**Kick-off: substation patrol robot**

A grid company wants a four-wheel inspection robot for its outdoor substations. It reads gauges with a zoom camera, finds hot joints with a thermal camera on a pan-tilt head, and steers by a laser scanner. The company runs and repairs the robots itself, so its electricians must manage with hand tools; two of them should change the battery in 30 minutes. We plan 100 a year.

**Getting about**
- Gates are 800 mm wide and cable racks hang at 1.0 m. It turns round in a 1.3 m aisle.
- 1 m/s on the level, 25° ramps, 70 mm kerbs.
- 36 V supply, five hours on a charge.
- 70 kg, so that one person can push a dead robot.

**Looking**
- Two cameras of up to 0.5 kg each, aimed at the same target.
- Any bearing, without ever unwinding; half a turn within 4 s; from 25° below level to 80° above.
- Aim repeats within 0.2° in a 20 m/s wind.

**Surroundings**
- IP55, -20 to +40 °C, full sun.
- The docks exist. Their two sprung contacts have 6 mm tips, 210 and 252 mm above the ground, and give 43.8 V and 15 A. The robot arrives within 60 mm sideways and 5 mm in height.

**Safety**
- Anyone beside it can stop it, to ISO 13850. On patrol it stops within 30 mm of touching something.

**Money**
- Works cost of €18,000 with cameras and scanner. Tooling for our own pieces is capped at €15,000 in all.

We have machining, sheet metal, welding, paint and assembly in house, and regular suppliers for castings, forgings, mouldings, extrusions, rubber, gears and electronics.

# The design

**Turning in 1.3 m and climbing 70 mm**

The aisle and the kerb decide the running gear. A steered axle on a wheelbase near 350 mm, with 35° of lock, turns about a point some 500 mm from the middle of its other axle. The far corner then sweeps a circle of about 2 m, so steering is out. Two driven wheels and castors would turn, but a castor axle carrying half of the 80 kg that my weight list comes to needs 392 N × tan 55° = 560 N of push to mount a 70 mm kerb on a 330 mm wheel. Two driven wheels at a grip of 0.8 push with 314 N. So all four wheels are driven, and the robot skids round.

Skidding costs torque, and the ratio of wheelbase to track sets how much. I take axles 355 mm apart and a track of 643 mm. At a grip of 0.8 each wheel needs 0.8 × 196 N × 177.5/321 × 0.165 m = 14 N m. With axles 600 mm apart it would be 24 N m. The 25° ramp also asks 14 N m a wheel: 785 N × sin 25° × 0.165 m / 4. On the kerb, with two thirds of the weight on the climbing axle, it is 523 N × 0.135 m / 2 = 35 N m.

A 200 W servo of 0.64 N m through a 40:1 planetary reducer gives 23 N m rated and 46 N m peak, and 75 rpm makes 1.3 m/s. Each motor's spring brake gives 28 N m at the wheel, twice what the ramp needs. There is no suspension; pneumatic tyres take up rough paving.

The reducer must not carry the wheel. Each axle runs in two 6005 bearings in a turned housing, and the reducer's shaft only plugs into it. If one wheel lands with the whole weight, 785 N at the tyre's middle puts 785 × 60/29 = 1.6 kN on the outer bearing, about a quarter of its static rating. The axle is 42CrMo4. Its key to the C45 hub sees 46 N m / 9 mm = 5.1 kN on 16 × 2.5 mm, or 128 MPa. The M12 nut clamps steel on steel, so creep of the cast rim can't loosen it.

**A hull that stays light and dry**

I compare a bolted frame with panels, and a welded tub. The frame has a joint to seal at every panel, so the tub wins. In 2.28 mm aluminium it weighs 6.1 kg/m²; 1.5 mm steel would weigh 11.8, about 6 kg more over some 1 m². It is laser cut, bent and welded, 730 × 554 mm, with 6.35 mm plates doubling the sides where the axles pass.

The battery, 36 V 50 Ah and 16 kg, stands on the floor in the middle. The electronics share one tray at the mast end, where they balance the camera head, and the battery lifts out past them. A fan blows through two IP55 filters. I estimate 12 K over the day's air in full sun.

A quick stop from full speed down the ramp would return (332 + 200) N × 1.3 m/s = 690 W at the tyres, some 530 W after losses. A full battery can't take that, so a 3.3 ohm resistor does: 45.5²/3.3 = 630 W.

**Cameras and scanner in each other's way**

Putting the scanner on top of the head would turn its map with every pan. I set the head at one end and the scanner on a folded mast at the other. The head never rises above about 770 mm, and the scanner's hood starts at 837 mm, so the head stays below its beam. In return the mast hides about 20° of each camera's level view; the robot turns instead.

Both cameras could share one pod, but hung on one side it would load the pan bearings with 2.4 kg × 9.81 × 0.143 m = 3.4 N m all the time. One pod at each end of a common tilt shaft balances.

The head must hold its aim in wind. A belt drive alone would need a brake. A single-start worm, 1 mm module on 16 mm, has a lead angle of 3.6° and locks itself. With 60 teeth and a 2:1 belt, a NEMA 17 stepper is rated at 4 N m and 6 N m peak. For pan I estimate 0.7 N m of wind on one pod (5 N × 0.143 m), 0.5 N m to accelerate and 1 N m of seal drag. Tilt needs less, since the pods are nearly balanced. At 6 N m the worm's thrust is 6/0.03 = 200 N; a disc spring of about 425 N keeps its bearings free of float. The mesh is set to 0.04 mm of play, which is 0.08° at the wheel, and an absolute encoder sits on the wheel itself.

Pan and tilt use the same worm, wheel, bracket, stepper and encoder, and the 6005 bearing serves axles, pan and tilt, twelve in each robot. That keeps the owner's spares shelf short.

**What €15,000 of tooling allows**

A die for the head's housing half alone could use up that sum. So rim, housing half and the two pods are sand cast in A356, with cored hollows, and machined where they seat. The rest is mostly laser-cut sheet, turned or milled bar, and bought parts. The rim's inner flange is a loose laser-cut ring, so a tyre comes off without levers.

**Dock, stops and cables**

Two gold-plated brass strips, 166 × 22 mm, stand on a PVC carrier at 210 and 252 mm. A 6 mm tip that is 5 mm off reaches 8 mm from the strip's middle, which has 11; sideways it is 63 against 83. Ideal diodes keep the strips dead off the dock.

Stop buttons sit on the four cut corners. A contact edge crosses the mast end, which must lead on patrol. It stands 111 mm above the ground, over the kerb.

Few cables see the weather: the contact edge's lead crosses the short gap from wall to rail, and the scanner's two rise in the corners of the mast, which is open at the back. The head's leads pass sealed sockets in the lid, a slip ring for endless pan, and the hollow tilt shaft. The lid's six leads form one loom with an 830 mm loop, so the lid can stand beside the robot, still plugged in.

**Assembly and repair**

The tub is welded and coated, then takes buttons and filters and, from inside, the four bench-built drives. Tray, battery, strap, band and deck follow. The head is closed and leak-tested on its pedestal, then screwed to the lid with the mast. The lid closes on a sponge gasket, and the wheels go on last.

For a battery, ten lid screws and two strap screws come out. The lid weighs about 20 kg with head and mast, so that takes two people. An axle seal is changed from outside, behind the wheel. The tray comes out only after the battery, and the mast-end drives only after the tray; I accept that for a low centre of mass.

**Check**

- Width: met, 714 of 800 mm, over the hub caps. Height: met, 903 of 1,000 mm. Turning circle: met, 1,134 of 1,300 mm, over the contact edge's corners.
- Speed: met, 1.3 m/s against 1. Supply: met, 36 V.
- Mass: missed. My weight list comes to about 80 kg, not 70, and a second contact edge like the first, with rail and arms, adds 1.2 kg. At least eleven kilos must go, as touch sensing at the sides will weigh something too: every 10 Ah that the measured draw can spare takes 3.2 kg off the battery, and the rest has to be found in drives and plates. Pushing it dead isn't shown: a key frees the brakes, with a hand pack on the rear socket if the battery is flat, but the drag of four reducers has to be measured.
- Ramp: to be tested. Torque and brakes suffice, but the contact edge clears the foot of a 25° ramp by only 3 mm on round tyres. Their sag under load can use that up, so the edge must go higher. Downhill, about 0.14 g of braking head first, or 0.19 g mast first, lifts the uphill wheels. A quick stop is 0.25 g. On 15° it would take 0.34 g to lift them, so on any slope that the inertial unit reads as steeper, the computer must make the robot creep down at 0.25 m/s at most, either way. The unit reads a ramp only once the robot is on it, so steep ramps must also be marked on the map, for the robot to slow to that speed before the crest. Quick stop and spring brakes are rated at 28 N m a wheel, so once the uphill wheels are light, the other two hold 2 × 28 N m / 0.165 m = 339 N. At 80 kg the slope takes 332 N of that, which leaves 7 N to slow it: up to 0.36 m from 0.25 m/s, not 30 mm, so it must creep slower there. At 70 kg, 687 N × (sin 25° + 0.14) = 386 N would keep the uphill wheels rising. Gear losses and a strong spring brake can add the missing 14%, and weight taken off low down narrows the gap. So its stopping distance there, and whether it can pitch over, have to be tested at the final weight.
- Kerb: to be tested; torque suffices, grip decides.
- Five hours: to be tested. 1,800 Wh allow 360 W on average, of which the 24 V rail takes at most 134 W.
- Cameras: endless pan and -30 to +90° of tilt, against -25 to +80°, are met. Any bearing is missed: the mast hides about 20° from each camera until the robot turns. Will the buyer accept that turn? A clear view would need another place for the scanner. 0.5 kg in each pod, at most 91 mm off the axis, takes 0.9 of the tilt drive's 4 N m. The lines of sight run parallel, 286 mm apart, so a near target needs a small pan between cameras. The buyer must say if that will do, or the pods must toe in. Half a turn takes 3 s at 60°/s, but the stepper then runs at 1,200 rpm; its torque there, and the 0.2° in wind, are to be tested.
- IP55 and temperature: to be tested. The tub may reach 40 + 12 = 52 °C; battery and electronics must be rated for that.
- Dock: met sideways; in height only 3 mm is left for tyre sag, which has to be measured and the carrier set to it. The charging leads are fused at 20 A. The deck's edge, 340 mm up, overhangs the strips by 6 mm, which a tall dock must allow for.
- Stopping: missed at the dock end, where a touch doesn't stop the robot. It needs a contact edge there too, which adds weight. One like the first would stand 72 mm ahead of the charging strips, so the docks must be measured below their contacts to find how far it may stand out. The first, 680 mm long, must cover the robot's whole width, now 714 mm, and the sides need touch sensing for turns. The mast end and the stop buttons are to be tested, with ISO 13850. At 260 mm the buttons sit below the 0.6 m that it advises, so higher ones are needed. From 0.25 m/s at 2.5 m/s² it takes 13 mm plus reaction; from full speed 0.34 m. So it relies on scanner and ultrasonic sensors to slow it first. If any of them or the inertial unit falls silent or reports a fault, the computer must hold the robot to 0.25 m/s. A sensor that wrongly reports a clear way isn't caught by this; that risk stays open until safety-rated sensors do the slowing.
- Battery change in 30 minutes: to be tested. Repair with hand tools: likewise, above all on the pressed and bonded bearings.
- Works cost and tooling: not costed; quotes for 100 a year are needed. Sand casting, folded sheet and shared head drives serve them.
- Also weak: only some 10 mm between the tyre and the band round the hull's rim, where stones can jam, so the wheels must move out.

The model that follows has neither lost the eleven kilos nor gained the second contact edge, touch sensing at the sides, safety-rated sensors for slowing or higher stop buttons. Its first edge is still too low and too short, and its wheels still stand too close to the hull. All this holds up its release, and so do the buyer's answers on the hidden view and the parallel sights.

design.py (build123d, millimetres) builds the pieces and their assembly, and ends with product, the parts list, where each made piece names the folder of its shop programs. Its other words: bodies: what moves as one, the first standing still; joins: how the copies of a body hold; joints: a tree, each at 0 in the pose drawn; couples: gears, screws, belts and cables; rolls: how it runs on the floor; cables: drawn only; order: each copy with the way it comes from, and how far; show: about six seconds of the product at work; along: threaded on before the wire is fixed; yearly: how many are made in a year; spec: the ratings, loads, sizes and flows of such a product; drives: what moves each axis; tools: tool points with their payload. Part 1 of 5:

FILE: design.py
"""Four-wheel substation inspection robot with a two-pod pan-tilt head and a laser scanner on a mast."""

import math

from build123d import *


# ---------------------------------------------------------------- stock and standard sizes
FOIL, THIN, HULL, THICK, PLATE, HEAVY = 1.21, 1.9, 2.28, 3.04, 4.76, 6.35  # sheet gauges; the brake bends them at a radius of one thickness
SEAM = 0.15  # half the gap at a corner that is welded shut
RELIEF = 1.2  # round relief where two bends meet
PITCH = {3: 0.5, 4: 0.7, 5: 0.8, 6: 1, 8: 1.25, 12: 1.75}
CORE = {3: 2.5, 4: 3.3, 5: 4.2, 6: 5, 8: 6.8}
CLEAR = {3: 3.4, 4: 4.5, 5: 5.5, 6: 6.6, 8: 9}
CLINCH = {4: (5.4, 7.9, 2), 5: (6.4, 8.7, 2), 6: (8.7, 11, 4)}  # self-clinching nuts: shank, body, height
BORE, RACE, WIDE = 25, 47, 12  # ball bearing 6005
SEAT, NEST = BORE + 0.006, RACE + 0.02  # k5 on the shaft; H7 in the aluminium housing, where the ring slides in with retaining compound and is still not pinched at -20 C
COLLAR, LIP = 29, 41  # shoulders for its inner and its outer ring
CLIP_D, CLIP_W = 49.5, 2  # groove for a bore circlip DIN 472 47 x 1.75
TRACK, SEAL_D, SEAL_W, SEAL_STOP = 24, 40, 7, 34  # shaft seal 24 x 40 x 7 and the bore behind it; the bearings pass clear over its track
KEY_W, KEY_SINK, KEY_RISE = 6, 3.5, 2.8  # parallel key DIN 6885 6 x 6: depth in the shaft and in the hub
CORD, CORD_W, CORD_H = 1.5, 2, 1.15  # the small O-rings and their groove in a face; they are squeezed by a fifth when the faces meet
SPONGE, SPONGE_GAP, SPACER_D = 3, 2, 10  # sponge gaskets likewise; spacer rings keep the gap
PAPER, PAPER_GAP = 0.5, 0.44  # gasket paper
SMALL_HOLE, SOCKET_HOLE = 12.3, 16.2  # panel holes for M12 and M16
PIN_FIT = 0.02  # holes for dowel pins are reamed so much under size where they hold, and over size where they slide
DOWEL_D, DOWEL_L, DOWEL_SINK, DOWEL_HOLE, DOWEL_MOUTH = 4, 10, 6, 6.5, 0.3
LEAD_IN, TRACK_RAMP = 0.5, 1.5  # the chamfer of a fitted bore, and the ramp from a seal's track up to the bearing's seat

# ---------------------------------------------------------------- chassis
TUB_X, TUB_Y, TUB_CUT = 365, 277, 35  # half length, half width, cut corners
TUB_Z, DECK_Z, LID_Z = 98, 350, 404
TUB_TOP = DECK_Z - 2 * THIN
TUB_LIP = 28  # inward flange
FLOOR_Z = TUB_Z + HULL
FOOT_Z, FOOT_SEAL = LID_Z + FOIL, 10  # pedestal and mast stand on metal seats, with an O-ring of that bore round each screw
FOOT_POCKET = FOOT_SEAL + 2 * CORD + 0.3
HANDLE_SEAT = (9, 15, 1.2)  # each handle post stands on a supporting ring DIN 988, with an O-ring inside it
BAND_Z, BAND_OUT = 314, THIN + 2  # sealant fills the 2 mm round the welded tub
LID_X, LID_Y, LID_CUT = 388, 300, 70
LID_SLOPE, LID_LAND, LID_LAP, DRIP = 27, 22, 12, 10
SKIRT_Z = DECK_Z + SPONGE_GAP
BEAM_Y, BEAM_W, BEAM_H, BEAM_L = 60, 50, 22, 718
# The two P-clips of the lid's cables
LOOM_CLIP_D = 14  # diameter of the cable, pipe or hose that it holds
LOOM_CLIP_W = 12  # width of the steel band
LOOM_CLIP_T = 0.8  # thickness of the band
LOOM_CLIP_LINER = 1.5  # thickness of the rubber under the band
LOOM_CLIP_BEND = 1.5  # inner radius of the upper leg's bend
LOOM_CLIP_HOLE = 5.3  # screw hole
LOOM_CLIP_HX = 14.0  # from the bundle's axis to the screw
LOOM_CLIP_END = 20.0  # from the bundle's axis to the legs' end
LOOM_CLIP_RUN = 6.48  # straight rubber on the lower leg
LOOM_CLIP_ARC = 292  # how far the rubber goes round the loop
LOOM_CLIP_WIDE = 14.4  # width over the rubber
LOOM_LIFT, LOOM_LEGS, LOOM_POST_D = LOOM_CLIP_D / 2 + LOOM_CLIP_LINER + LOOM_CLIP_T, 2 * LOOM_CLIP_T + 0.2, 7.1
HANDLE_X, HANDLE_Y, HANDLE_SPAN, HANDLE_PIN, HANDLE_REACH = 185, 257, 104, 15, 24
STOP_Z, STOP_HOLE, STOP_RISE = 260, 22.3, 28
SONAR_Y, BUTTON_Y, PANEL_Z, EYE_Z = 170, 120, 285, 278
CARRIER_Z, CARRIER, CARRIER_PAD = 231, (250, 82, 4), (200, 72, 12)
STRIP_L, STRIP_W, STRIP_Z, STRIP_SINK, STRIP_PITCH, CARRIER_SCREW = 166, 22, 21, 1.5, 72, 53
BUMPER_X, BUMPER_Z, BUMPER_L, BUMPER_D, BUMPER_H = 404, 126, 680, 50, 30  # it clears the foot of a 25 deg ramp
RAIL_T, RAIL_H, RAIL_CABLE, ARM_Y, ARM_LEG, ARM_HOLES = 12, 25, 8, 215, 48, (18, 38)  # arms
SIDE_L, SIDE_Z = 520, (105, 228)  # side plates
BULKHEAD_X, BULKHEAD_LIP, LIP_SCREW = 96, 28, 18
TRAY_X, TRAY_Z, TRAY = 228, 205, (260, 480)  # low at the mast end, where it balances the head and leaves the battery open
LEDGE_X, LEDGE_W, LEDGE_SCREW, FLOOR_DRAIN = 296, 36, 231, (-260, 0)
BATTERY, PAD, PAD_Y, STRAP_W = (180, 400, 174), (110, 24, 8), 130, 56
PAD_GAP = BULKHEAD_X - BATTERY[0] / 2  # sponge pads fill it on all sides of the battery
BATTERY_TOP = FLOOR_Z + BATTERY[2]
TRAY_TOP = TRAY_Z + THICK
BOARD_T, BOARD_R, BOARD_LIFT = 1.6, 3, 10
FAN_W, FAN_T, FAN_PITCH, FAN_BORE, FAN_HUB = 92, 25, 82.5, 88, 37  # 92 mm fan
FILTER_W, FILTER_T, FILTER_TAP, FILTERS_AT = 104, 16, 10, [(-85, 153), (25, 260)]  # in the rear wall: in under the tray, out over the computer
RESISTOR_AT, RESISTOR_EARS = (-305, -130), [(0, -75), (0, 75)]  # on the floor of the empty front bay, which takes its heat

# ---------------------------------------------------------------- wheels and their drives
TYRE_D, TYRE_W, TREAD_BLOCKS = 330, 64, 40
AXLE_X, AXLE_Z = 177.5, TYRE_D / 2
RIM_D, BEAD_D, RIM_FLANGE, RIM_W, RIM_WEB, SPOKES = 232, 203, 7, 57, 14, 5  # 8 inch bead seat, ETRTO 203, for a 2.50-8 tyre
RECESS_D, RECESS_H, HUB_H, RING_R = 92, 18, 27, 90
HUB_BORE, HUB_D, HUB_FLANGE, HUB_PCD, HUB_SINK_D = 18, 32, (58, 6), 46, 11.4  # the steel hub
LENS_R, LENS_IN, LENS_HALF = 95, 66, 29  # the rim's openings: outer and inner radius, half angle
VALVE_Z, VALVE_D, VALVE_SLOT, VALVE_TURN = (RIM_FLANGE + RIM_W) / 2, 8.4, 9.6, -108
HOUSING_D, HOUSING_T, NOSE_D, NOSE_L, HOUSING_PCD, HOUSING_ANGLE = 110, 22, 58, 60, 92, 30
NOSE_BORE, NOSE_MOUTH, NOSE_CORD = NOSE_D + 0.2, 1, 2.5  # an O-ring 54 x 2.5 seals the nose in the side plate
AXLE_OPENING = (108, 88, 18)  # in the tub's wall; its edge is welded to the side plate all round, from outside
GEAR_FLANGE, GEAR_PILOT, GEAR_PCD, GEAR_SHAFT, GEAR_L, SERVO_L = 60, 50, 70, 14, 85, 112  # 60 mm servo flange
DRIVE_Y = TUB_Y - HULL - HEAVY - HOUSING_T  # the reducer's face; sizes along the axle start there
AXLE_RACES, SHOULDER, AXLE_KEY, RIM_FACE = (9, 38), 61, (73, 22), 107  # the key: its middle and length
WASHER, WASHER_SINK = (13, 30, 6), 2  # washer DIN 7349 between the nut and the steel hub, sunk into the rim

# ---------------------------------------------------------------- mast
MAST_X, MAST_D, MAST_W, MAST_TOP = 212, 86, 154, 837
MAST_HOLE, MAST_HOLES_Z = 96, (488, 743)
MAST_MARKS, MAST_WEEPS = ((0, 636), (21, 605)), ((252, 420), (272, 420))
MAST_SCREW_X, MAST_SCREWS_Z, MAST_FEET_X, MAST_FOOT = 284, (770, 801, 826), (255, 286), 31
SCANNER_X, SCANNER_Z, SCANNER = 233, 736, (105, 102, 101)
SCANNER_HOLES = [(y, z) for y in (-35, 35) for z in (770, 815)]
RISER_X, RISER_Y, CLIP_Z = 229, 67, 590  # the scanner's two leads rise in the mast's corners
SOCKET_Y = 18  # between the lid's beams
SCANNER_SOCKETS = [(RISER_X, y) for y in (-SOCKET_Y, SOCKET_Y)]
RADIO_X, RADIO = 271, (56, 80, 62)
RADIO_OPENING, RADIO_COAX = (22, 56, 4), 20  # in the lid, for an RJ45 plug between two SMA plugs
RELEASE_AT = (300, 130)  # the brakes' key is turned from beside the robot
AERIALS = [(340, 15), (340, 172)]  # outside the mast's metal, and apart so that it shades them in different directions

# ---------------------------------------------------------------- head
PAN_X, BASE_Z, TABLE_Z, TILT_Z, ELEVATION = -223, 511, 566, 657, 45
PEDESTAL_FOOT, PEDESTAL_TOP, PEDESTAL_LIP, PEDESTAL_FEET = 222, 180, 30, 94
HEAD_PLATE, HEAD_PLATE_HOLES = 174, 73
HEAD_SOCKETS, DRAIN_D = [(PAN_X + 20, y) for y in (-SOCKET_Y, SOCKET_Y)], 6.6
BASE_D, BASE_H, BASE_FLOOR, BASE_PCD = 172, 44.5, 10, 110
BARREL_D, BARREL_L, NECK_D, SHELL_WALL, SHELL_END, SHELL_GAP = 190, 102, 166, 5, 8, SPONGE_GAP / 2
TABLE_D, TABLE_T, SLEEVE_D, SLEEVE_L = 158, 9, 60, 42
VENT_AT, VENT_D, VENT_PITCH = (0, -60), 12, 1.5  # the breather hangs under the turntable, out of the rain
PAN_RACES = (-36, -14)  # from the turntable's face
MODULE, TEETH, WORM_PD, WHEEL_FACE, WHEEL_HUB, BACKLASH = 1, 60, 16, 10, 36, 0.04  # 0.08 deg of play at the wheel
WORM_V, WORM_W, WORM_L = (MODULE * TEETH + WORM_PD) / 2, 18, 22  # a worm drive: u along the worm, v toward it, w along the wheel's axis
LEAD = math.pi * MODULE
LEAD_ANGLE = math.degrees(math.atan(MODULE / WORM_PD))
WHEEL_W = (PAN_RACES[1] + WIDE, WORM_W + WHEEL_FACE / 2)
LUG_IN, LUG_OUT, LUG_W, LUG_H, BRACKET_FLOOR = 22, 31, 28, 33, 8
SMALL_BORE, SMALL_RACE, SMALL_WIDE = 8, 22, 7  # ball bearing 608
SMALL_NEST = SMALL_RACE + 0.02  # H7, so that the outer rings slide
PRELOAD, PRELOAD_H = (22.5, 11.2, 0.6), 0.8
PRELOAD_SEAT = (PRELOAD[0] + 1, PRELOAD_H + 0.3)
NEMA, NEMA_HOLES, NEMA_PILOT, STEPPER_L = 42.3, 31, 22, 34  # NEMA 17
BELT_TEETH, SMALL_PULLEY, LARGE_PULLEY, BELT_SPAN, PULLEY_U = 79, 20, 40, 48.6, 34  # GT2
MOTOR_W = WORM_W + BELT_SPAN
BRACKET_HOLES, BRACKET_PIN = [(u, WORM_V + 8) for u in (-14, 14)], (-(LUG_IN + LUG_OUT) / 2, WORM_V - 8)  # the bracket swings on its dowel to set the mesh
RETAINER_HOLES, RETAINER_TAP = [(WORM_V + v, WORM_W + w) for v in (-10.5, 10.5) for w in (-10.5, 10.5)], 5
POSTS, POST_H = [(u, -26) for u in (-30, 30)], 35
CODE_R, CODE_W, CODE_T, CODE_GAP = 23.5, 7, 2, 0.4  # the encoder's ring lies half sunk in the wheel's face
SENSOR_HOLES, SLIP_PCD = [(u, -CODE_R - 5) for u in (-9.5, 9.5)], 39
CHEEK_X, CHEEK_T, CHEEK_W, CHEEK_TOP, CHEEK_FEET = 56, 10, 80, 56, 24
CARTRIDGE_D, CARTRIDGE_PILOT, CARTRIDGE_NOSE, CARTRIDGE_PCD = 74, 54, 48, 64
CABLE_BORE, SHAFT_END, SHAFT_FLATS, SHAFT_PCD = 12, 110, 21, 18
WINDOW_X, WINDOW_L, WINDOW_W, WINDOW_TURN = 41, 28, 11, 30  # in the tilt shaft, turned down from the line of sight
TILT_RANGE, BUFFER_D, BUFFER_R, BUFFER_X, OVERRUN = (-30, 90), 6, 33, 50, 3  # pins stop the tilt shaft just past its range
POD_X, POD_UP, POD_W, POD_R, POD_EDGE, POD_WALL, POD_BACK, POD_FRONT = 143, 7, 74, 46.5, 12, 3.5, -80, 91
POD_SCREW_Y, POD_RIB, SLED_Y, CAP_T, CAP_BOSS = 40.5, 36.5, -30, 4, 6
THERMAL_WINDOW, ZOOM_BORDER, PANE_T, PANE_SINK = 45, 9, 3, 5
HOOD_Y, HOOD_L, HOOD_PITCH = 52, 191, 110
HOOD_Z = POD_FRONT - HOOD_L / 2
CAMERA_BACKS, CAMERA_FRONT, CAMERA_PLUG, CAMERA_HOLES = (14, -21), 81, 14, [(-14, 24), (14, 44)]  # thermal and zoom
SLED_HOLES = [(x, -13) for x in (-14, 14)]
HEAD_BOARD, HEAD_BOARD_Y, HEAD_BOARD_Z = (134, 90), -60, 653

# ---------------------------------------------------------------- hole patterns
SIGNS = (-1, 1)
QUARTERS = [(sx, sy) for sy in SIGNS for sx in SIGNS]


def ring(radius, count, start=0):
    return [(radius * math.cos(math.radians(start + 360 * k / count)), radius * math.sin(math.radians(start + 360 * k / count))) for k in range(count)]


def corners(x, y):
    return [(sx * x, sy * y) for sx, sy in QUARTERS]


DECK_SIDE_SCREWS = [(x, s * (TUB_Y - 16)) for s in SIGNS for x in (-250, 0, 250)]
DECK_SCREWS = DECK_SIDE_SCREWS + corners(TUB_X - 16, 150)
LID_SCREW_IN, LID_SIDE_SCREWS, LID_END_SCREWS = 10.5, (-270, 0, 270), (-200, 200)  # from below
LID_SCREWS = [(x, s * (LID_Y - LID_SCREW_IN)) for s in SIGNS for x in LID_SIDE_SCREWS] + [(s * (LID_X - LID_SCREW_IN), y) for y in LID_END_SCREWS for s in SIGNS]
PEDESTAL_SCREWS = [(PAN_X + x, y) for x, y in corners(PEDESTAL_FEET, BEAM_Y)]
MAST_SCREWS = [(x, s * BEAM_Y) for s in SIGNS for x in MAST_FEET_X]
HANDLE_SCREWS = [(x + s * HANDLE_SPAN / 2, y) for x, y in corners(HANDLE_X, HANDLE_Y) for s in SIGNS]
TRAY_SCREWS = [(x, s * y) for x, y in ((BULKHEAD_X + LIP_SCREW, 108), (LEDGE_X, LEDGE_SCREW)) for s in SIGNS]
STRAP_SCREWS = [(s * (BULKHEAD_X + LIP_SCREW), 0) for s in SIGNS]
STRIP_SCREWS = [(x, s * STRIP_Z) for s in SIGNS for x in (-STRIP_PITCH, 0, STRIP_PITCH)]
CARRIER_SCREWS = [(s * CARRIER_SCREW, 0) for s in SIGNS]
STRIP_NUTS = corners(STRIP_PITCH, STRIP_Z)
STRIP_FEEDS, FEED_L, FEED_HOLE = [(0, s * STRIP_Z) for s in SIGNS], 25, 8.5  # a brass post passes the carrier and is screwed metal to metal against each strip
ARM_SCREWS = [s * (ARM_Y - y) for s in SIGNS for y in ARM_HOLES]
RAIL_SCREWS = [s * (ARM_Y + y) for s in SIGNS for y in ARM_HOLES]
EDGE_SCREWS = [s * y for s in SIGNS for y in (75, BUMPER_L / 2 - 42, BUMPER_L / 2 - 18)]
RADIO_HOLES, FAN_HOLES = corners(18, 26), corners(FAN_PITCH / 2, FAN_PITCH / 2)
RADIO_SCREWS = [(RADIO_X + x, y) for x, y in RADIO_HOLES]
RESISTOR_STUDS = [(RESISTOR_AT[0] + x, RESISTOR_AT[1] + y) for x, y in RESISTOR_EARS]
HOUSING_HOLES, GEAR_HOLES = corners(*ring(HOUSING_PCD / 2, 1, HOUSING_ANGLE)[0]), ring(GEAR_PCD / 2, 4, 45)
DISC_HOLES = ring(38, 2, 90)  # from behind
RING_HOLES, HUB_HOLES, BASE_HOLES = ring(RING_R, SPOKES), ring(HUB_PCD / 2, SPOKES), ring(BASE_PCD / 2, 4, 45)
DRAINS = ring(math.hypot(*BRACKET_HOLES[0]), 2)  # a key reaches the pan bracket's screws through them
CHEEK_HOLES, SHELL_HOLES = ring(CARTRIDGE_PCD / 2, 4, 180)[:3], ring(CARTRIDGE_PCD / 2, 4, 45)
CHEEK_SCREWS, CHEEK_PINS = corners(CHEEK_X + CHEEK_T / 2, CHEEK_FEET), corners(CHEEK_X + CHEEK_T / 2, CHEEK_FEET / 2)
POD_HOLES, SLIP_HOLES = ring(SHAFT_PCD / 2, 4, 45), ring(SLIP_PCD / 2, 2)
HEAD_BOARD_HOLES = corners(CHEEK_X + CHEEK_T / 2, 39)

# The tray: where each unit stands, and its screws from there
DRIVERS_AT, DRIVER_EARS = [(170 + x, y) for x, y in corners(22, 176)], [(0, -55), (0, 55)]
COMPUTER_AT, COMPUTER_EARS = (298, 0), corners(40, 87)
CONVERTER_AT, CONVERTER_EARS = (330, 168), [(0, -48), (0, 48)]
SAFETY_AT, SAFETY_EARS = (248, 176), [(0, -55), (0, 55)]
CONTACTOR_AT, PRECHARGE_AT, CONTACTOR_EARS = (324, -144), (324, -190), [(-26, 0), (26, 0)]
TAPS_AT, CHOPPER_AT = (324, -108), (291.5, 165)
DIODES_AT, DIODES_EARS = (154, -77), [(0, -26), (0, 26)]
FUSE_AT, FUSE_EARS = (278, -165), [(0, -42), (0, 42)]
BUS_AT, BUS_EARS = (240, -176), [(0, -55), (0, 55)]
IMU_AT, IMU_EARS = (205, -77), [(0, -25), (0, 25)]
TERMINALS_Y, TERMINALS_X = -175, 12
POWER_BOARD, POWER_BOARD_AT, POWER_BOARD_HOLES = (104, 152), (184, 36), corners(47, 71) + [(0, 71), (0, -71), (47, 0), (-47, 0)]
UNITS = [*[(p, DRIVER_EARS) for p in DRIVERS_AT], (COMPUTER_AT, COMPUTER_EARS), (CONVERTER_AT, CONVERTER_EARS), (SAFETY_AT, SAFETY_EARS), (CONTACTOR_AT, CONTACTOR_EARS), (PRECHARGE_AT, CONTACTOR_EARS),
         (DIODES_AT, DIODES_EARS), (FUSE_AT, FUSE_EARS), (BUS_AT, BUS_EARS), (IMU_AT, IMU_EARS), (TAPS_AT, CONTACTOR_EARS), (CHOPPER_AT, FUSE_EARS)]
UNIT_SCREWS = [(x + u, y + v) for (x, y), ears in UNITS for u, v in ears]
BOARD_POSTS = [(POWER_BOARD_AT[0] + u, POWER_BOARD_AT[1] + v) for u, v in POWER_BOARD_HOLES]
EAR = 3  # thickness of the units' mounting ears

# Plugs on the two boards: the place of the first pin
POWER_PLUGS = {"supply": (40, -60), "computer": (40, -36), "scanner": (40, -18), "head": (37, 22), "bumper": (-46, -13), "release": (-46, 12), "start": (-46, 22),
               "contactor": (-24, -15), "safety out": (-24, -4), "safety in": (-28, 14), "safety watch": (-24, 26), "signals": (-24, 38),
               **{f"{name} {k + 1}": (x, y + k * step) for name, x, y, step in (("stop", -46, -60, 11), ("driver", -28, -60, 11), ("brake", 1, -60, 11), ("sonar", -46, 33, 9)) for k in range(4)}}
SUPPLY_PITCH = 5  # the power board's inlet is a JST NV, 10 A, whose lead fits no other socket
HEAD_PLUGS = {"slip ring": (0, -36), "pan motor": (-48, -36), "tilt motor": (-48, 36), "pan encoder": (-22, -36), "tilt encoder": (34, -36), "thermal": (-22, 36), "zoom": (-2, 36),
              "thermal heater": (16, 36), "zoom heater": (26, 36)}
HEAD_CLIP = (4, 8)  # on the head board, for the cameras' cables


# ---------------------------------------------------------------- features
LOW = (Align.CENTER, Align.CENTER, Align.MIN)
HIGH = (Align.CENTER, Align.CENTER, Align.MAX)
UP, DOWN, EAST, WEST, NORTH, SOUTH = (0, 0, 1), (0, 0, -1), (1, 0, 0), (-1, 0, 0), (0, 1, 0), (0, -1, 0)


def on(point, normal=UP):
    """A place on a face, with z out of the face."""
    return Location(Plane(point, z_dir=normal))


def level(points, z, normal=UP):
    return [on((x, y, z), normal) for x, y in points]


def broken(points):
    """An outline whose corners (r, z, c) are chamfered by c."""
    out = []
    for before, here, after in zip(points[-1:] + points[:-1], points, points[1:] + points[:1]):
        if len(here) == 2:
            out.append(here)
            continue
        for other in (before, after):
            part = here[2] / math.dist(here[:2], other[:2])
            out.append((here[0] + (other[0] - here[0]) * part, here[1] + (other[1] - here[1]) * part))
    return out


def turned(section, mode=Mode.ADD):
    """Revolves a half section (r, z) about z."""
    with BuildSketch(Plane.XZ) as half:
        Polygon(*broken(list(section)), align=None)
    return revolve(half.sketch, Axis.Z, mode=mode)


def rod(d, z0, z1, at=((0, 0),), mode=Mode.ADD):
    with Locations(*[(x, y, (z0 + z1) / 2) for x, y in at]):
        Cylinder(d / 2, abs(z1 - z0), mode=mode)


def block(x, y, z0, z1, at=((0, 0),), r=0, mode=Mode.ADD):
    with BuildSketch(Plane.XY.offset(z0)) as plan:
        with Locations(*at):
            RectangleRounded(x, y, r) if r else Rectangle(x, y)
    extrude(plan.sketch, amount=z1 - z0, mode=mode)


def holes(places, d, depth):
    with Locations(*places):
        Cylinder(d / 2, depth, align=HIGH, mode=Mode.SUBTRACT)


def tapped(places, d, depth):
    """Blind tapped holes: the drill goes two pitches further and ends in its point."""
    r, drilled = CORE[d] / 2, depth + 2 * PITCH[d]
    tool = turned([(0, 0), (d / 2, 0), (d / 2, -depth), (r, -depth), (r, -drilled), (0, -drilled - 0.6 * r)], Mode.PRIVATE)
    with Locations(*places):
        add(tool, mode=Mode.SUBTRACT)


def lead_in(places, d, size=LEAD_IN):
    """Chamfers the mouths of bores."""
    with Locations(*places):
        Cone(d / 2, d / 2 + size, size, align=HIGH, mode=Mode.SUBTRACT)


def dowelled(places, fit):
    """Blind reamed holes for dowel pins."""
    r = (DOWEL_D + fit) / 2
    tool = turned([(0, 0), (r + DOWEL_MOUTH, 0), (r, -DOWEL_MOUTH), (r, -DOWEL_HOLE), (0, -DOWEL_HOLE - 0.6 * r)], Mode.PRIVATE)
    with Locations(*places):
        add(tool, mode=Mode.SUBTRACT)


def keyseat(middle, length, d, sink=KEY_SINK):
    """A keyseat on the +x side of a shaft along z."""
    with BuildSketch(Plane.YZ.offset(d / 2 - sink)) as seat:
        with Locations((0, middle)):
            SlotOverall(length, KEY_W, rotation=90)
    extrude(seat.sketch, amount=2 * sink, mode=Mode.SUBTRACT)


def keyway(d, z0, z1, width=KEY_W, rise=KEY_RISE):
    block(d / 2 + rise, width, z0, z1, [((d / 2 + rise) / 2, 0)], mode=Mode.SUBTRACT)


def rounded(outline):
    """A polygon whose corners (x, y, r) are rounded."""
    with BuildSketch() as flat:
        Polygon(*[p[:2] for p in outline], align=None)
        for x, y, r in (p for p in outline if len(p) == 3):
            fillet(flat.vertices().sort_by_distance((x, y, 0))[0], r)
    return flat.sketch


def wall(plane, outline, t):
    """A flat of sheet that lies on the plane."""
    extrude(plane * rounded(outline), amount=t, dir=plane.z_dir)


def fold(plane, a, b, angle, t, r=None):
    """A bend along the edge a-b of the flat on its left, toward the plane's normal if positive. Gives the flange's plane, with y away from the bend."""
    r = r or t
    a, b, normal = plane.from_local_coords(a), plane.from_local_coords(b), plane.z_dir
    along, middle = (b - a).normalized(), (a + b) / 2
    centre = middle + normal * (t + r if angle > 0 else -r)
    axis = Axis(centre, -along if angle > 0 else along)
    revolve(Face(Wire.make_polygon([a, b, b + normal * t, a + normal * t])), axis, abs(angle))
    spin = Axis((0, 0, 0), axis.direction)
    return Plane(centre + (middle - centre).rotate(spin, abs(angle)), x_dir=-along, z_dir=normal.rotate(spin, abs(angle)))


def flange(plane, a, b, angle, length, t, r=None, corner=0):
    """A bend and the square flat of that length after it."""
    leg, w = fold(plane, a, b, angle, t, r), math.dist(a, b) / 2
    wall(leg, [(-w, 0), (w, 0), *[(x, length, corner) if corner else (x, length) for x in (w, -w)]], t)
    return leg


def octagon(x, y, cut, out=0):
    """Half sizes and cut corners, grown by out all round."""
    x, y, cut = x + out, y + out, cut + out * (2 - math.sqrt(2))
    return [(x, cut - y), (x, y - cut), (x - cut, y), (cut - x, y), (-x, y - cut), (-x, cut - y), (cut - x, -y), (x - cut, -y)]


def symmetric(side):
    return side + [(-x, y) for x, y in side[::-1]]


def pan(plane, outline, sections, t, every=1):
    """A sheet pan whose corners are welded. sections: for each side in turn, its outside as (out, deep) from the edge of the bottom. every=2 leaves each second side open."""
    mitre, sides = math.tan(math.pi / len(outline)), []
    for k, (a, b) in enumerate(zip(outline, outline[1:] + outline[:1])):
        path = [(0, 0), *sections[k % len(sections)]]
        slopes = [0, *[math.atan2(q[1] - p[1], q[0] - p[0]) for p, q in zip(path, path[1:])]]
        backs = [2 * t * math.tan((q - p) / 2) for p, q in zip(slopes, slopes[1:])] + [0]
        sides.append((Vector(a), Vector(b), path, slopes, backs))
    edges = []
    for a, b, path, slopes, backs in sides:
        along = (b - a).normalized()
        inward = Vector(-along.Y, along.X) * backs[0]
        edges.append((a + inward + along * backs[0] * mitre, b + inward - along * backs[0] * mitre, along))
    with BuildSketch() as bottom:
        Polygon(*[(a.X, a.Y) for a, _, _ in edges], align=None)
        with Locations(*[a for a, _, _ in edges]):
            Circle(RELIEF, mode=Mode.SUBTRACT)
    extrude(plane * bottom.sketch, amount=t, dir=plane.z_dir)
    for (a, b, path, slopes, backs), (p, q, along) in zip(sides[::every], edges[::every]):
        runs = [math.dist(u, v) - backs[i] - backs[i + 1] for i, (u, v) in enumerate(zip(path, path[1:]))]
        half = lambda i, s: (b - a).length / 2 - SEAM + mitre * (path[i][0] + (backs[i] + s) * math.cos(slopes[i + 1]) - t * math.sin(slopes[i + 1]))
        p, q, leg = p + along * RELIEF, q - along * RELIEF, plane
        start, end, root = (p.X, p.Y), (q.X, q.Y), (q - p).length / 2
        for i, run in enumerate(runs):
            leg = fold(leg, start, end, math.degrees(slopes[i + 1] - slopes[i]), t)
            tip = half(i, run) if i + 1 == len(runs) else min(half(i, run), half(i + 1, 0))
            side = [(root, 0), *([(half(i, 2), 2)] if half(i, 0) - root > 0.5 else []), (tip, run)]
            wall(leg, symmetric(side), t)
            start, end, root = (tip, run), (-tip, run), tip


def rectangle(x, y, r=0):
    return [(u, v, r) if r else (u, v) for u, v in ((x, -y), (x, y), (-x, y), (-x, -y))]


def roof(z):
    """The outside of a pan that stands open side down."""
    return Plane((0, 0, z), x_dir=EAST, z_dir=DOWN)


# ---------------------------------------------------------------- tub
CORNER_IN = HULL * math.tan(math.pi / 8)
SIDE_END = TUB_X - TUB_CUT - CORNER_IN
WALL_TOP = TUB_TOP - 2 * HULL
LIP_FLAT = TUB_LIP - 2 * HULL
STOP_PLACES = [Location(Plane((sx * (TUB_X - TUB_CUT / 2), sy * (TUB_Y - TUB_CUT / 2), STOP_Z), x_dir=UP, z_dir=(sx, sy, 0))) for sx, sy in QUARTERS]
NOSES = [(s * AXLE_X, AXLE_Z) for s in SIGNS]


def make_tub_shell():
    """Floor and both sides."""
    x, y, end = TUB_X - HULL - 0.1, TUB_Y - 2 * HULL, TUB_Y - TUB_CUT - 2 * CORNER_IN
    floor, rise = Plane.XY.offset(TUB_Z), WALL_TOP - TUB_Z - 2 * HULL
    with BuildPart() as tub:
        wall(floor, [(x, -end), (x, end), (SIDE_END, y), (-SIDE_END, y), (-x, end), (-x, -end), (-SIDE_END, -y), (SIDE_END, -y)], HULL)
        for s in SIGNS:
            side = flange(floor, (s * SIDE_END, s * y), (-s * SIDE_END, s * y), 90, rise, HULL)
            lip = fold(side, (SIDE_END, rise), (-SIDE_END, rise), 90, HULL)
            wall(lip, [(-SIDE_END, 0), (SIDE_END, 0), (SIDE_END - 6, LIP_FLAT, 3), (6 - SIDE_END, LIP_FLAT, 3)], HULL)
        with BuildSketch(Plane.XZ):
            with Locations(*NOSES):
                RectangleRounded(*AXLE_OPENING)
        extrude(amount=TUB_Y, both=True, mode=Mode.SUBTRACT)
        holes(level(DECK_SIDE_SCREWS, TUB_TOP), CLINCH[5][0], HULL)
        holes(level([FLOOR_DRAIN], FLOOR_Z), SMALL_HOLE, HULL)
        holes(level(RESISTOR_STUDS, FLOOR_Z), 4, HULL)
    return tub.part


def end_panel(s):
    """The end wall at the s end, with both cut corners and its top flange."""
    back = 2 * CORNER_IN
    w, high, lip = TUB_Y - TUB_CUT - back, WALL_TOP - TUB_Z, TUB_Y - TUB_CUT - 22
    face = Plane((s * TUB_X, 0, TUB_Z), x_dir=(0, -s, 0), z_dir=(-s, 0, 0))
    wall(face, [(-w, 0), (w, 0), (w, high), (-w, high)], HULL)
    for a, b in (((w, 0), (w, high)), ((-w, high), (-w, 0))):
        flange(face, a, b, 45, TUB_CUT * math.sqrt(2) - back - CORNER_IN - 0.1, HULL)
    flange(face, (lip, high), (-lip, high), 90, LIP_FLAT, HULL, corner=3)
    with BuildSketch(face) as reliefs:
        with Locations(*[(k * (lip + HULL / 2), high) for k in SIGNS]):
            SlotCenterToCenter(HULL, HULL, rotation=90)
    extrude(reliefs.sketch, amount=HULL, mode=Mode.SUBTRACT)
    holes([p for p in STOP_PLACES if p.position.X * s > 0], STOP_HOLE, HULL)
    holes(level([p for p in DECK_SCREWS if p[0] * s > TUB_X - TUB_CUT], TUB_TOP), CLINCH[5][0], HULL)
    holes([on((s * TUB_X, k * SONAR_Y, PANEL_Z), (s, 0, 0)) for k in SIGNS], STOP_HOLE, HULL)


def make_front_panel():
    with BuildPart() as panel:
        end_panel(-1)
        holes([on((-TUB_X, BUTTON_Y, PANEL_Z), WEST)], STOP_HOLE, HULL)
        holes([on((-TUB_X, 0, EYE_Z), WEST)], 8.3, HULL)
        holes([on((-TUB_X, y, CARRIER_Z + z), WEST) for y, z in STRIP_SCREWS], 18, HULL)  # the live nuts stand clear of the wall
        holes([on((-TUB_X, y, CARRIER_Z + z), WEST) for y, z in CARRIER_SCREWS], CLINCH[5][0], HULL)
    return panel.part


GLAND = on((TUB_X, 0, BUMPER_Z), EAST)
SWITCH, INLET = [on((TUB_X, y, PANEL_Z), EAST) for y in (BUTTON_Y, -BUTTON_Y / 2)]
FILTERS = [Location(Plane((TUB_X, *p), x_dir=NORTH, z_dir=EAST)) for p in FILTERS_AT]


def make_rear_panel():
    with BuildPart() as panel:
        end_panel(1)
        holes([SWITCH, INLET], STOP_HOLE, HULL)
        holes([GLAND], SMALL_HOLE, HULL)
        holes(FILTERS, FAN_BORE, HULL)
        holes([place * Pos(x, y) for place in FILTERS for x, y in FAN_HOLES], CLEAR[4], HULL)
        holes([on((TUB_X, y, BUMPER_Z), EAST) for y in ARM_SCREWS], CLEAR[5], HULL)
    return panel.part


def make_side_plate():
    """Doubles the side where the axles pass"""
    with BuildPart() as plate:
        with BuildSketch():
            with Locations((0, sum(SIDE_Z) / 2)):
                RectangleRounded(SIDE_L, SIDE_Z[1] - SIDE_Z[0], 8)
                with GridLocations(88, 0, 2, 1):
                    RectangleRounded(68, 80, 12, mode=Mode.SUBTRACT)
            with Locations(*NOSES):
                Circle(NOSE_BORE / 2, mode=Mode.SUBTRACT)
                with Locations(*HOUSING_HOLES):
                    Circle(CLEAR[8] / 2, mode=Mode.SUBTRACT)
        extrude(amount=HEAVY)
        lead_in(level(NOSES, HEAVY), NOSE_BORE, NOSE_MOUTH)
    return plate.part


def make_bulkhead():
    """Cross member beside the battery, welded to the floor and to both side plates"""
    w, high = TUB_Y - HULL - HEAVY - 0.1, TRAY_Z - FLOOR_Z - 2 * HULL
    web = Plane((BULKHEAD_X, 0, FLOOR_Z), x_dir=NORTH, z_dir=EAST)
    with BuildPart() as bulkhead:
        wall(web, [(-w, 0), (w, 0), (w, high), (-w, high)], HULL)
        flange(web, (w, high), (-w, high), 90, BULKHEAD_LIP - 2 * HULL, HULL, corner=3)
        holes([on((BULKHEAD_X, y, FLOOR_Z + 38), WEST) for y in (-195, -65, 65, 195)], 50, HULL)
        holes(level(TRAY_SCREWS[:2] + STRAP_SCREWS[1:], TRAY_Z), CLINCH[5][0], HULL)
    return bulkhead.part


def make_tray_ledge():
    w, side = LEDGE_W / 2, Plane((0, TUB_Y - HULL, TRAY_Z - 2 * HULL), x_dir=EAST, z_dir=SOUTH)
    with BuildPart() as ledge:
        wall(side, [(-w, -30, 3), (w, -30, 3), (w, 0), (-w, 0)], HULL)
        flange(side, (w, 0), (-w, 0), 90, TUB_Y - 3 * HULL - LEDGE_SCREW + 10, HULL, corner=3)
        holes(level([(0, LEDGE_SCREW)], TRAY_Z), CLINCH[5][0], HULL)
    return ledge.part


def make_battery_stop():
    """Its flared top leads the battery in"""
    w, high = 60, 34
    with BuildPart() as stop:
        wall(Plane.XY, [(-w, 0), (w, 0), (w, 20, 3), (-w, 20, 3)], HULL)
        upright = flange(Plane.XY, (-w, 0), (w, 0), 90, high, HULL)
        flange(upright, (w, high), (-w, high), 30, 14, HULL, corner=3)
    return stop.part


def make_battery_pad():
    with BuildPart() as pad:
        block(*PAD[:2], 0, PAD[2], r=5)
    return pad.part


STRAP_TOP = BATTERY_TOP + PAD_GAP + HULL


def make_battery_strap():
    """Holds the battery down across its middle"""
    w, x, leg = STRAP_W / 2, BULKHEAD_X - 2 * HULL, STRAP_TOP - TRAY_Z - 4 * HULL
    with BuildPart() as strap:
        wall(roof(STRAP_TOP), rectangle(x, w), HULL)
        for s in SIGNS:
            side = flange(roof(STRAP_TOP), (s * x, -s * w), (s * x, s * w), 90, leg, HULL)
            flange(side, (w, leg), (-w, leg), -90, BULKHEAD_LIP - HULL, HULL, corner=3)
        holes(level(STRAP_SCREWS, TRAY_Z, DOWN), CLEAR[5], HULL)
    return strap.part


def make_tray():
    near, far, y = TRAY_X - TRAY[0] / 2, TRAY_X + TRAY[0] / 2, TRAY[1] / 2
    half = [(far, y, 10), (near, y, 10), (near, STRAP_W / 2 + 4, 3), (BULKHEAD_X + BULKHEAD_LIP + 3, STRAP_W / 2 + 4, 3)]
    with BuildPart() as tray:
        wall(Plane.XY, half + [(u, -v, r) for u, v, r in half[::-1]], THICK)
        holes(level(TRAY_SCREWS, THICK), CLEAR[5], THICK)
        holes(level(UNIT_SCREWS, THICK), CLINCH[4][0], THICK)
        holes(level(BOARD_POSTS, THICK), 3, THICK)
    return tray.part


def hatch(z):
    with BuildSketch(Plane.XY.offset(z)) as opening:
        Polygon(*octagon(TUB_X - TUB_LIP, TUB_Y - TUB_LIP, 30), align=None)
        fillet(opening.vertices(), 10)
    extrude(opening.sketch, amount=-THIN, mode=Mode.SUBTRACT)
    holes(level(DECK_SCREWS, z), CLEAR[5], THIN)


def make_band():
    """The blue band, which laps over the tub's rim."""
    top = TUB_TOP + THIN
    with BuildPart() as band:
        pan(roof(top), octagon(TUB_X, TUB_Y, TUB_CUT, BAND_OUT), [[(0, top - BAND_Z)]], THIN)
        hatch(top)
    return band.part


def make_deck():
    """The lid's seat, with a drip edge."""
    with BuildPart() as deck:
        pan(roof(DECK_Z), octagon(LID_X, LID_Y, LID_CUT), [[(0, DRIP)]], THIN)
        hatch(DECK_Z)
        holes(level(LID_SCREWS, DECK_Z), CLEAR[5], THIN)
    return deck.part


def make_lid_gasket():
    with BuildPart() as gasket:
        with BuildSketch():
            Polygon(*octagon(LID_X, LID_Y, LID_CUT, -2), align=None)
            Polygon(*octagon(LID_X, LID_Y, LID_CUT, -LID_LAND), align=None, mode=Mode.SUBTRACT)
            with Locations(*LID_SCREWS):
                Circle(SPACER_D / 2, mode=Mode.SUBTRACT)
        extrude(amount=SPONGE)
    return gasket.part


def make_lid_corner():
    """Closes a cut corner: its skirt stands against the frame, and its slope ends in a lap under the top."""
    half = lambda inset: LID_CUT / math.sqrt(2) - inset * math.tan(math.pi / 8)
    back = 2 * THIN * math.tan(math.pi / 8)
    high, run, knee, lap = LID_Z - LID_SLOPE - SKIRT_Z - back, (LID_SLOPE - THIN) * math.sqrt(2) - 2 * back, half(1.3 * THIN), half(LID_SLOPE) - 3
    with BuildPart() as corner:
        wall(Plane.XZ, symmetric([(half(THIN), 0), (knee, high)]), THIN)
        slope = fold(Plane.XZ, (knee, high), (-knee, high), 45, THIN)
        wall(slope, symmetric([(knee, 0), (half(LID_SLOPE - THIN), run - 2), (lap, run)]), THIN)
        wall(fold(slope, (lap, run), (-lap, run), 45, THIN), symmetric([(lap, 0), (lap - LID_LAP / 2, LID_LAP)]), THIN)
    return corner.part


def make_lid_frame():
    """The lid's sealing face, one flat ring inside the skirts. It is clamped to the table while they are stitched to it"""
    with BuildPart() as part:
        with BuildSketch():
            Polygon(*octagon(LID_X, LID_Y, LID_CUT, -THIN - 0.1), align=None)
            add(rounded([(x, y, 10) for x, y in octagon(LID_X, LID_Y, LID_CUT, -LID_LAND)]), mode=Mode.SUBTRACT)
        extrude(amount=THICK)
        holes(level(LID_SCREWS, THICK), CLINCH[5][0], THICK)
    return part.part


def make_lid():
    """The top, with the slope and skirt of all four sides folded from the same blank."""
    with BuildPart() as lid:
        pan(roof(LID_Z), octagon(LID_X, LID_Y, LID_CUT, -LID_SLOPE), [[(LID_SLOPE, LID_SLOPE), (LID_SLOPE, LID_Z - SKIRT_Z)]], THIN, every=2)
        holes(level(PEDESTAL_SCREWS + MAST_SCREWS, LID_Z), CLEAR[6], THIN)
        holes(level(HANDLE_SCREWS, LID_Z), CLEAR[5], THIN)
        holes(level(RADIO_SCREWS, LID_Z), CLEAR[4], THIN)
        block(*RADIO_OPENING[:2], LID_Z - THIN, LID_Z, [(RADIO_X, 0)], RADIO_OPENING[2], Mode.SUBTRACT)
        holes(level(AERIALS, LID_Z), SMALL_HOLE, THIN)
        holes(level(HEAD_SOCKETS + SCANNER_SOCKETS, LID_Z), SOCKET_HOLE, THIN)
        holes(level([RELEASE_AT], LID_Z), STOP_HOLE, THIN)
    return lid.part


def make_lid_beam():
    """Channel under head and mast"""
    w, x = BEAM_W / 2 - 2 * THICK, BEAM_L / 2
    with BuildPart() as beam:
        wall(roof(0), rectangle(x, w), THICK)
        for s in SIGNS:
            flange(roof(0), (s * x, s * w), (-s * x, s * w), 90, BEAM_H - 2 * THICK, THICK, corner=3)
        holes(level([(u, 0) for u, v in PEDESTAL_SCREWS + MAST_SCREWS if v > 0], 0), CLEAR[6], THICK)
        holes(level([(LOOM_CLIP_HX, 0)], 0), LOOM_POST_D, THICK)
    return beam.part


def make_handle_plate():
    """Backing plate"""
    with BuildPart() as plate:
        block(HANDLE_SPAN + 24, 22, 0, THICK, r=5)
        holes(level([(s * HANDLE_SPAN / 2, 0) for s in SIGNS], THICK), CLEAR[5], THICK)
    return plate.part


# ---------------------------------------------------------------- charging contacts and bumper
STRIP_FLOOR, STRIP_POCKET, STRIP_SINK_D = CARRIER_PAD[2] - STRIP_SINK, (STRIP_L + 0.6, STRIP_W + 0.6), 9
STRIP_EDGE, GROOVE_W, GROOVE_H, CARRIER_SPOT, CARRIER_SEAT = 4, 3.2, 2, 10, 7


def make_strip_carrier():
    with BuildPart() as carrier:
        block(*CARRIER[:2], 0, CARRIER[2], r=4)
        block(*CARRIER_PAD[:2], 0, CARRIER_PAD[2], r=4)
        block(*STRIP_POCKET, STRIP_FLOOR, CARRIER_PAD[2], [(0, s * STRIP_Z) for s in SIGNS], STRIP_EDGE, Mode.SUBTRACT)
        block(CARRIER_PAD[0] + 2, GROOVE_W, CARRIER_PAD[2] - GROOVE_H, CARRIER_PAD[2], mode=Mode.SUBTRACT)  # creepage groove between the poles
        rod(CLEAR[4], 0, STRIP_FLOOR, STRIP_NUTS, Mode.SUBTRACT)
        rod(FEED_HOLE, 0, STRIP_FLOOR, STRIP_FEEDS, Mode.SUBTRACT)
        rod(CLEAR[5], 0, CARRIER_SEAT, CARRIER_SCREWS, Mode.SUBTRACT)
        rod(CARRIER_SPOT, CARRIER_SEAT, CARRIER_PAD[2], CARRIER_SCREWS, Mode.SUBTRACT)
    return carrier.part


def make_carrier_gasket():
    with BuildPart() as gasket:
        block(STRIP_L + 10, CARRIER_PAD[1] + 2, 0, SPONGE, r=8)
        rod(12, 0, SPONGE, STRIP_SCREWS, Mode.SUBTRACT)
        rod(SPACER_D, 0, SPONGE, CARRIER_SCREWS, Mode.SUBTRACT)
    return gasket.part


def make_charging_strip():
    with BuildPart() as strip:
        block(STRIP_L, STRIP_W, 0, PLATE, r=STRIP_EDGE)
        with Locations(*[(x, 0, PLATE) for x in (-STRIP_PITCH, 0, STRIP_PITCH)]):
            CounterSinkHole(CLEAR[4] / 2, STRIP_SINK_D / 2, counter_sink_angle=90)
    return strip.part


def make_bumper_arm():
    """A Z between the end wall and the rail"""
    h, reach, flat = RAIL_H / 2, BUMPER_X - RAIL_T - TUB_X, ARM_LEG - 1.5 * THICK
    foot = Plane((0, 0, 0), x_dir=NORTH, z_dir=EAST)
    with BuildPart() as arm:
        wall(foot, [(-ARM_LEG, -h, 3), (-1.5 * THICK, -h), (-1.5 * THICK, h), (-ARM_LEG, h, 3)], THICK)
        web = flange(foot, (-1.5 * THICK, -h), (-1.5 * THICK, h), 90, reach - 4 * THICK, THICK)
        flange(web, (h, reach - 4 * THICK), (-h, reach - 4 * THICK), -90, flat, THICK, corner=3)
        holes([on((0, -y, 0), WEST) for y in ARM_HOLES], CLINCH[5][0], THICK)
        holes([on((reach, y, 0), EAST) for y in ARM_HOLES], CLEAR[5], THICK)
    return arm.part


def make_bumper_rail():
    with BuildPart() as rail:
        Box(RAIL_T, BUMPER_L, RAIL_H)
        holes([on((RAIL_T / 2, y, 0), EAST) for y in RAIL_SCREWS + EDGE_SCREWS], CLEAR[5], RAIL_T)
        holes([on((RAIL_T / 2, 0, 0), EAST)], RAIL_CABLE, RAIL_T)
    return rail.part


# ---------------------------------------------------------------- axle and wheel
RACE_END = AXLE_RACES[1] + WIDE + 0.1
SEAL_Z = NOSE_L - SEAL_W  # the seal is changed from outside
GEAR_SPOT, GEAR_SEAT = 9.5, 15  # under the heads of the reducer's screws
NOSE_GROOVE = (NOSE_D / 2 - 1.85, HOUSING_T + 1.7, HOUSING_T + 5)

HOUSING_SECTION = [(GEAR_PILOT / 2, 0, 0.5), (HOUSING_D / 2, 0, 1), (HOUSING_D / 2, HOUSING_T, 1), (NOSE_D / 2, HOUSING_T),
                   (NOSE_D / 2, NOSE_GROOVE[1]), NOSE_GROOVE[:2], NOSE_GROOVE[::2], (NOSE_D / 2, NOSE_GROOVE[2]), (NOSE_D / 2, NOSE_L, 1), (SEAL_D / 2, NOSE_L, 0.5), (SEAL_D / 2, SEAL_Z), (SEAL_STOP / 2, SEAL_Z),
                   (SEAL_STOP / 2, RACE_END + 1), (LIP / 2, RACE_END + 1), (LIP / 2, RACE_END),
                   (NEST / 2, RACE_END), (NEST / 2, AXLE_RACES[0]), (CLIP_D / 2, AXLE_RACES[0]), (CLIP_D / 2, AXLE_RACES[0] - CLIP_W), (NEST / 2, AXLE_RACES[0] - CLIP_W), (NEST / 2, 4, 0.5), (GEAR_PILOT / 2, 4)]


def make_bearing_housing():
    with BuildPart() as housing:
        turned(HOUSING_SECTION)
        rod(8, 0, HOUSING_T, HOUSING_HOLES, Mode.SUBTRACT)
        rod(CLEAR[5], 0, GEAR_SEAT, GEAR_HOLES, Mode.SUBTRACT)
        rod(GEAR_SPOT, GEAR_SEAT, HOUSING_T, GEAR_HOLES, Mode.SUBTRACT)
    return housing.part


# The wheel's nut is tightened to 60 N m. Its 25 kN pass through steel only: 60 MPa under the washer, 190 MPa on the axle's shoulder.
HUB_FACE, HUB_END = RIM_FACE - HUB_H, RIM_FACE - RECESS_H - WASHER_SINK
AXLE_START, SOCKET_END, STUD_Z, AXLE_END = 5, 36, HUB_END - 1, RIM_FACE + 1
STUD_D, STUD_RELIEF = 12, 4.7
SOCKET_KEY, RUN_OUT = (5, 2.3, 30), (20, 3)  # keyway for the reducer's key: width, rise, end; and the groove that it ends in
AXLE_SECTION = [(GEAR_SHAFT / 2, AXLE_START, 0.5), (SEAT / 2, AXLE_START, 1), (SEAT / 2, AXLE_RACES[0] + WIDE), (COLLAR / 2, AXLE_RACES[0] + WIDE), (COLLAR / 2, AXLE_RACES[1]), (SEAT / 2, AXLE_RACES[1]),
                (SEAT / 2, RACE_END), (TRACK / 2, RACE_END + TRACK_RAMP), (TRACK / 2, SHOULDER, 0.5),
                (HUB_BORE / 2 - 0.02, SHOULDER), (HUB_BORE / 2 - 0.02, STUD_Z, 1), (STUD_RELIEF, STUD_Z), (STUD_RELIEF, STUD_Z + 4), (STUD_D / 2, STUD_Z + 4), (STUD_D / 2, AXLE_END, 1.2), (0, AXLE_END), (0, SOCKET_END + 4),
                (GEAR_SHAFT / 2 - 0.25, SOCKET_END), (GEAR_SHAFT / 2, SOCKET_END), *[(d / 2, SOCKET_KEY[2] + z) for d, z in ((GEAR_SHAFT, RUN_OUT[1]), RUN_OUT, (RUN_OUT[0], 0), (GEAR_SHAFT, 0))]]


def make_axle():
    with BuildPart() as axle:
        turned(AXLE_SECTION)
        keyway(GEAR_SHAFT, AXLE_START, SOCKET_KEY[2], *SOCKET_KEY[:2])
        keyseat(*AXLE_KEY, HUB_BORE)
    return axle.part


HUB_BACK, HUB_MOUTH = HUB_FACE - HUB_FLANGE[1], 0.3
HUB_SECTION = [(HUB_BORE / 2, SHOULDER, HUB_MOUTH), (HUB_D / 2, SHOULDER, 1), (HUB_D / 2, HUB_BACK), (HUB_FLANGE[0] / 2, HUB_BACK, 0.5), (HUB_FLANGE[0] / 2, HUB_FACE, 0.5), (HUB_D / 2 - 0.03, HUB_FACE),
               (HUB_D / 2 - 0.03, HUB_END, 1), (HUB_BORE / 2, HUB_END, HUB_MOUTH)]


def make_wheel_hub():
    """Steel, keyed on the axle; the rim is screwed to its flange"""
    with BuildPart() as hub:
        turned(HUB_SECTION)
        keyway(HUB_BORE, SHOULDER, HUB_END)
        rod(5, HUB_BACK, HUB_FACE, HUB_HOLES, Mode.SUBTRACT)
    return hub.part


RIM_INSIDE, RING_TAP = 98, 14
RIM_HUB = [(RIM_INSIDE - 1, RIM_WEB), (53, RIM_WEB), (51, HUB_H)]  # as cast, with draft
RIM_ROOTS = RIM_HUB[:2]
RIM_SECTION = [(HUB_D / 2, RECESS_H, 0.5), (RECESS_D / 2, RECESS_H), (RECESS_D / 2, 0, 1), (RIM_D / 2, 0, 2), (RIM_D / 2, RIM_FLANGE, 1), (BEAD_D / 2, RIM_FLANGE), (BEAD_D / 2, RIM_W, 1), (RIM_INSIDE, RIM_W), *RIM_HUB, (HUB_D / 2, HUB_H, 0.5)]


def rim_lens(z):
    """One opening of the rim at the depth z; it widens inward, for draft."""
    grow, (x, y) = z * 0.04, ring(LENS_R, 1, LENS_HALF)[0]
    with BuildSketch(Plane.XY.offset(z)) as lens:
        with BuildLine():
            ThreePointArc((x, -y), (LENS_R, 0), (x, y))
            ThreePointArc((x, y), (LENS_IN, 0), (x, -y))
        make_face()
        fillet(lens.vertices(), 3)
        offset(amount=grow + 0.2)
    return lens.sketch


def rim_body(section, start=0, end=RIM_W):
    """The section with its cast fillets, the openings, and a lug behind each spoke for the ring's screws."""
    body = turned(section, Mode.PRIVATE)
    roots = body.edges().filter_by(GeomType.CIRCLE).filter_by(lambda e: any(abs(e.radius - r) + abs(e.arc_center.Z - z) < 0.01 for r, z in RIM_ROOTS))
    add(body.fillet(3, roots))
    opening = loft([rim_lens(start), rim_lens(RIM_WEB + 4)], mode=Mode.PRIVATE)
    with PolarLocations(0, SPOKES, 180 / SPOKES):
        add(opening, mode=Mode.SUBTRACT)
    with BuildSketch(Plane.XY.offset(RIM_WEB - 1)) as lugs:
        with PolarLocations(RING_R, SPOKES):
            Circle(9)
            Rectangle(10, 18, align=(Align.MIN, Align.CENTER))
    extrude(lugs.sketch, amount=end - RIM_WEB + 1, taper=1.7)


VALVE_PLACE = Rot(0, 0, VALVE_TURN) * on((BEAD_D / 2, 0, VALVE_Z), EAST)


def make_rim():
    with BuildPart() as rim:
        rim_body(RIM_SECTION)
        with Locations(*level(HUB_HOLES, RECESS_H, DOWN)):
            CounterSinkHole(CLEAR[5] / 2, HUB_SINK_D / 2, HUB_H - RECESS_H, 90)
        rod(CLEAR[3], RECESS_H, HUB_H, DISC_HOLES, Mode.SUBTRACT)
        tapped(level(RING_HOLES, RIM_W), 6, RING_TAP)
        with Locations(Rot(0, 0, VALVE_TURN) * Pos(BEAD_D / 2, 0, VALVE_Z - VALVE_SLOT / 2)):  # the valve slides in with its tyre
            Box(12, VALVE_SLOT, RIM_W, align=LOW, mode=Mode.SUBTRACT)
    return rim.part


def make_rim_ring():
    """The loose inner flange that holds the tyre's bead"""
    with BuildPart() as part:
        rod(RIM_D, 0, PLATE)
        rod(2 * RING_R - 20, 0, PLATE, mode=Mode.SUBTRACT)
        rod(CLEAR[6], 0, PLATE, RING_HOLES, Mode.SUBTRACT)
    return part.part


DISC_H, DISC_FACE = 16, 10
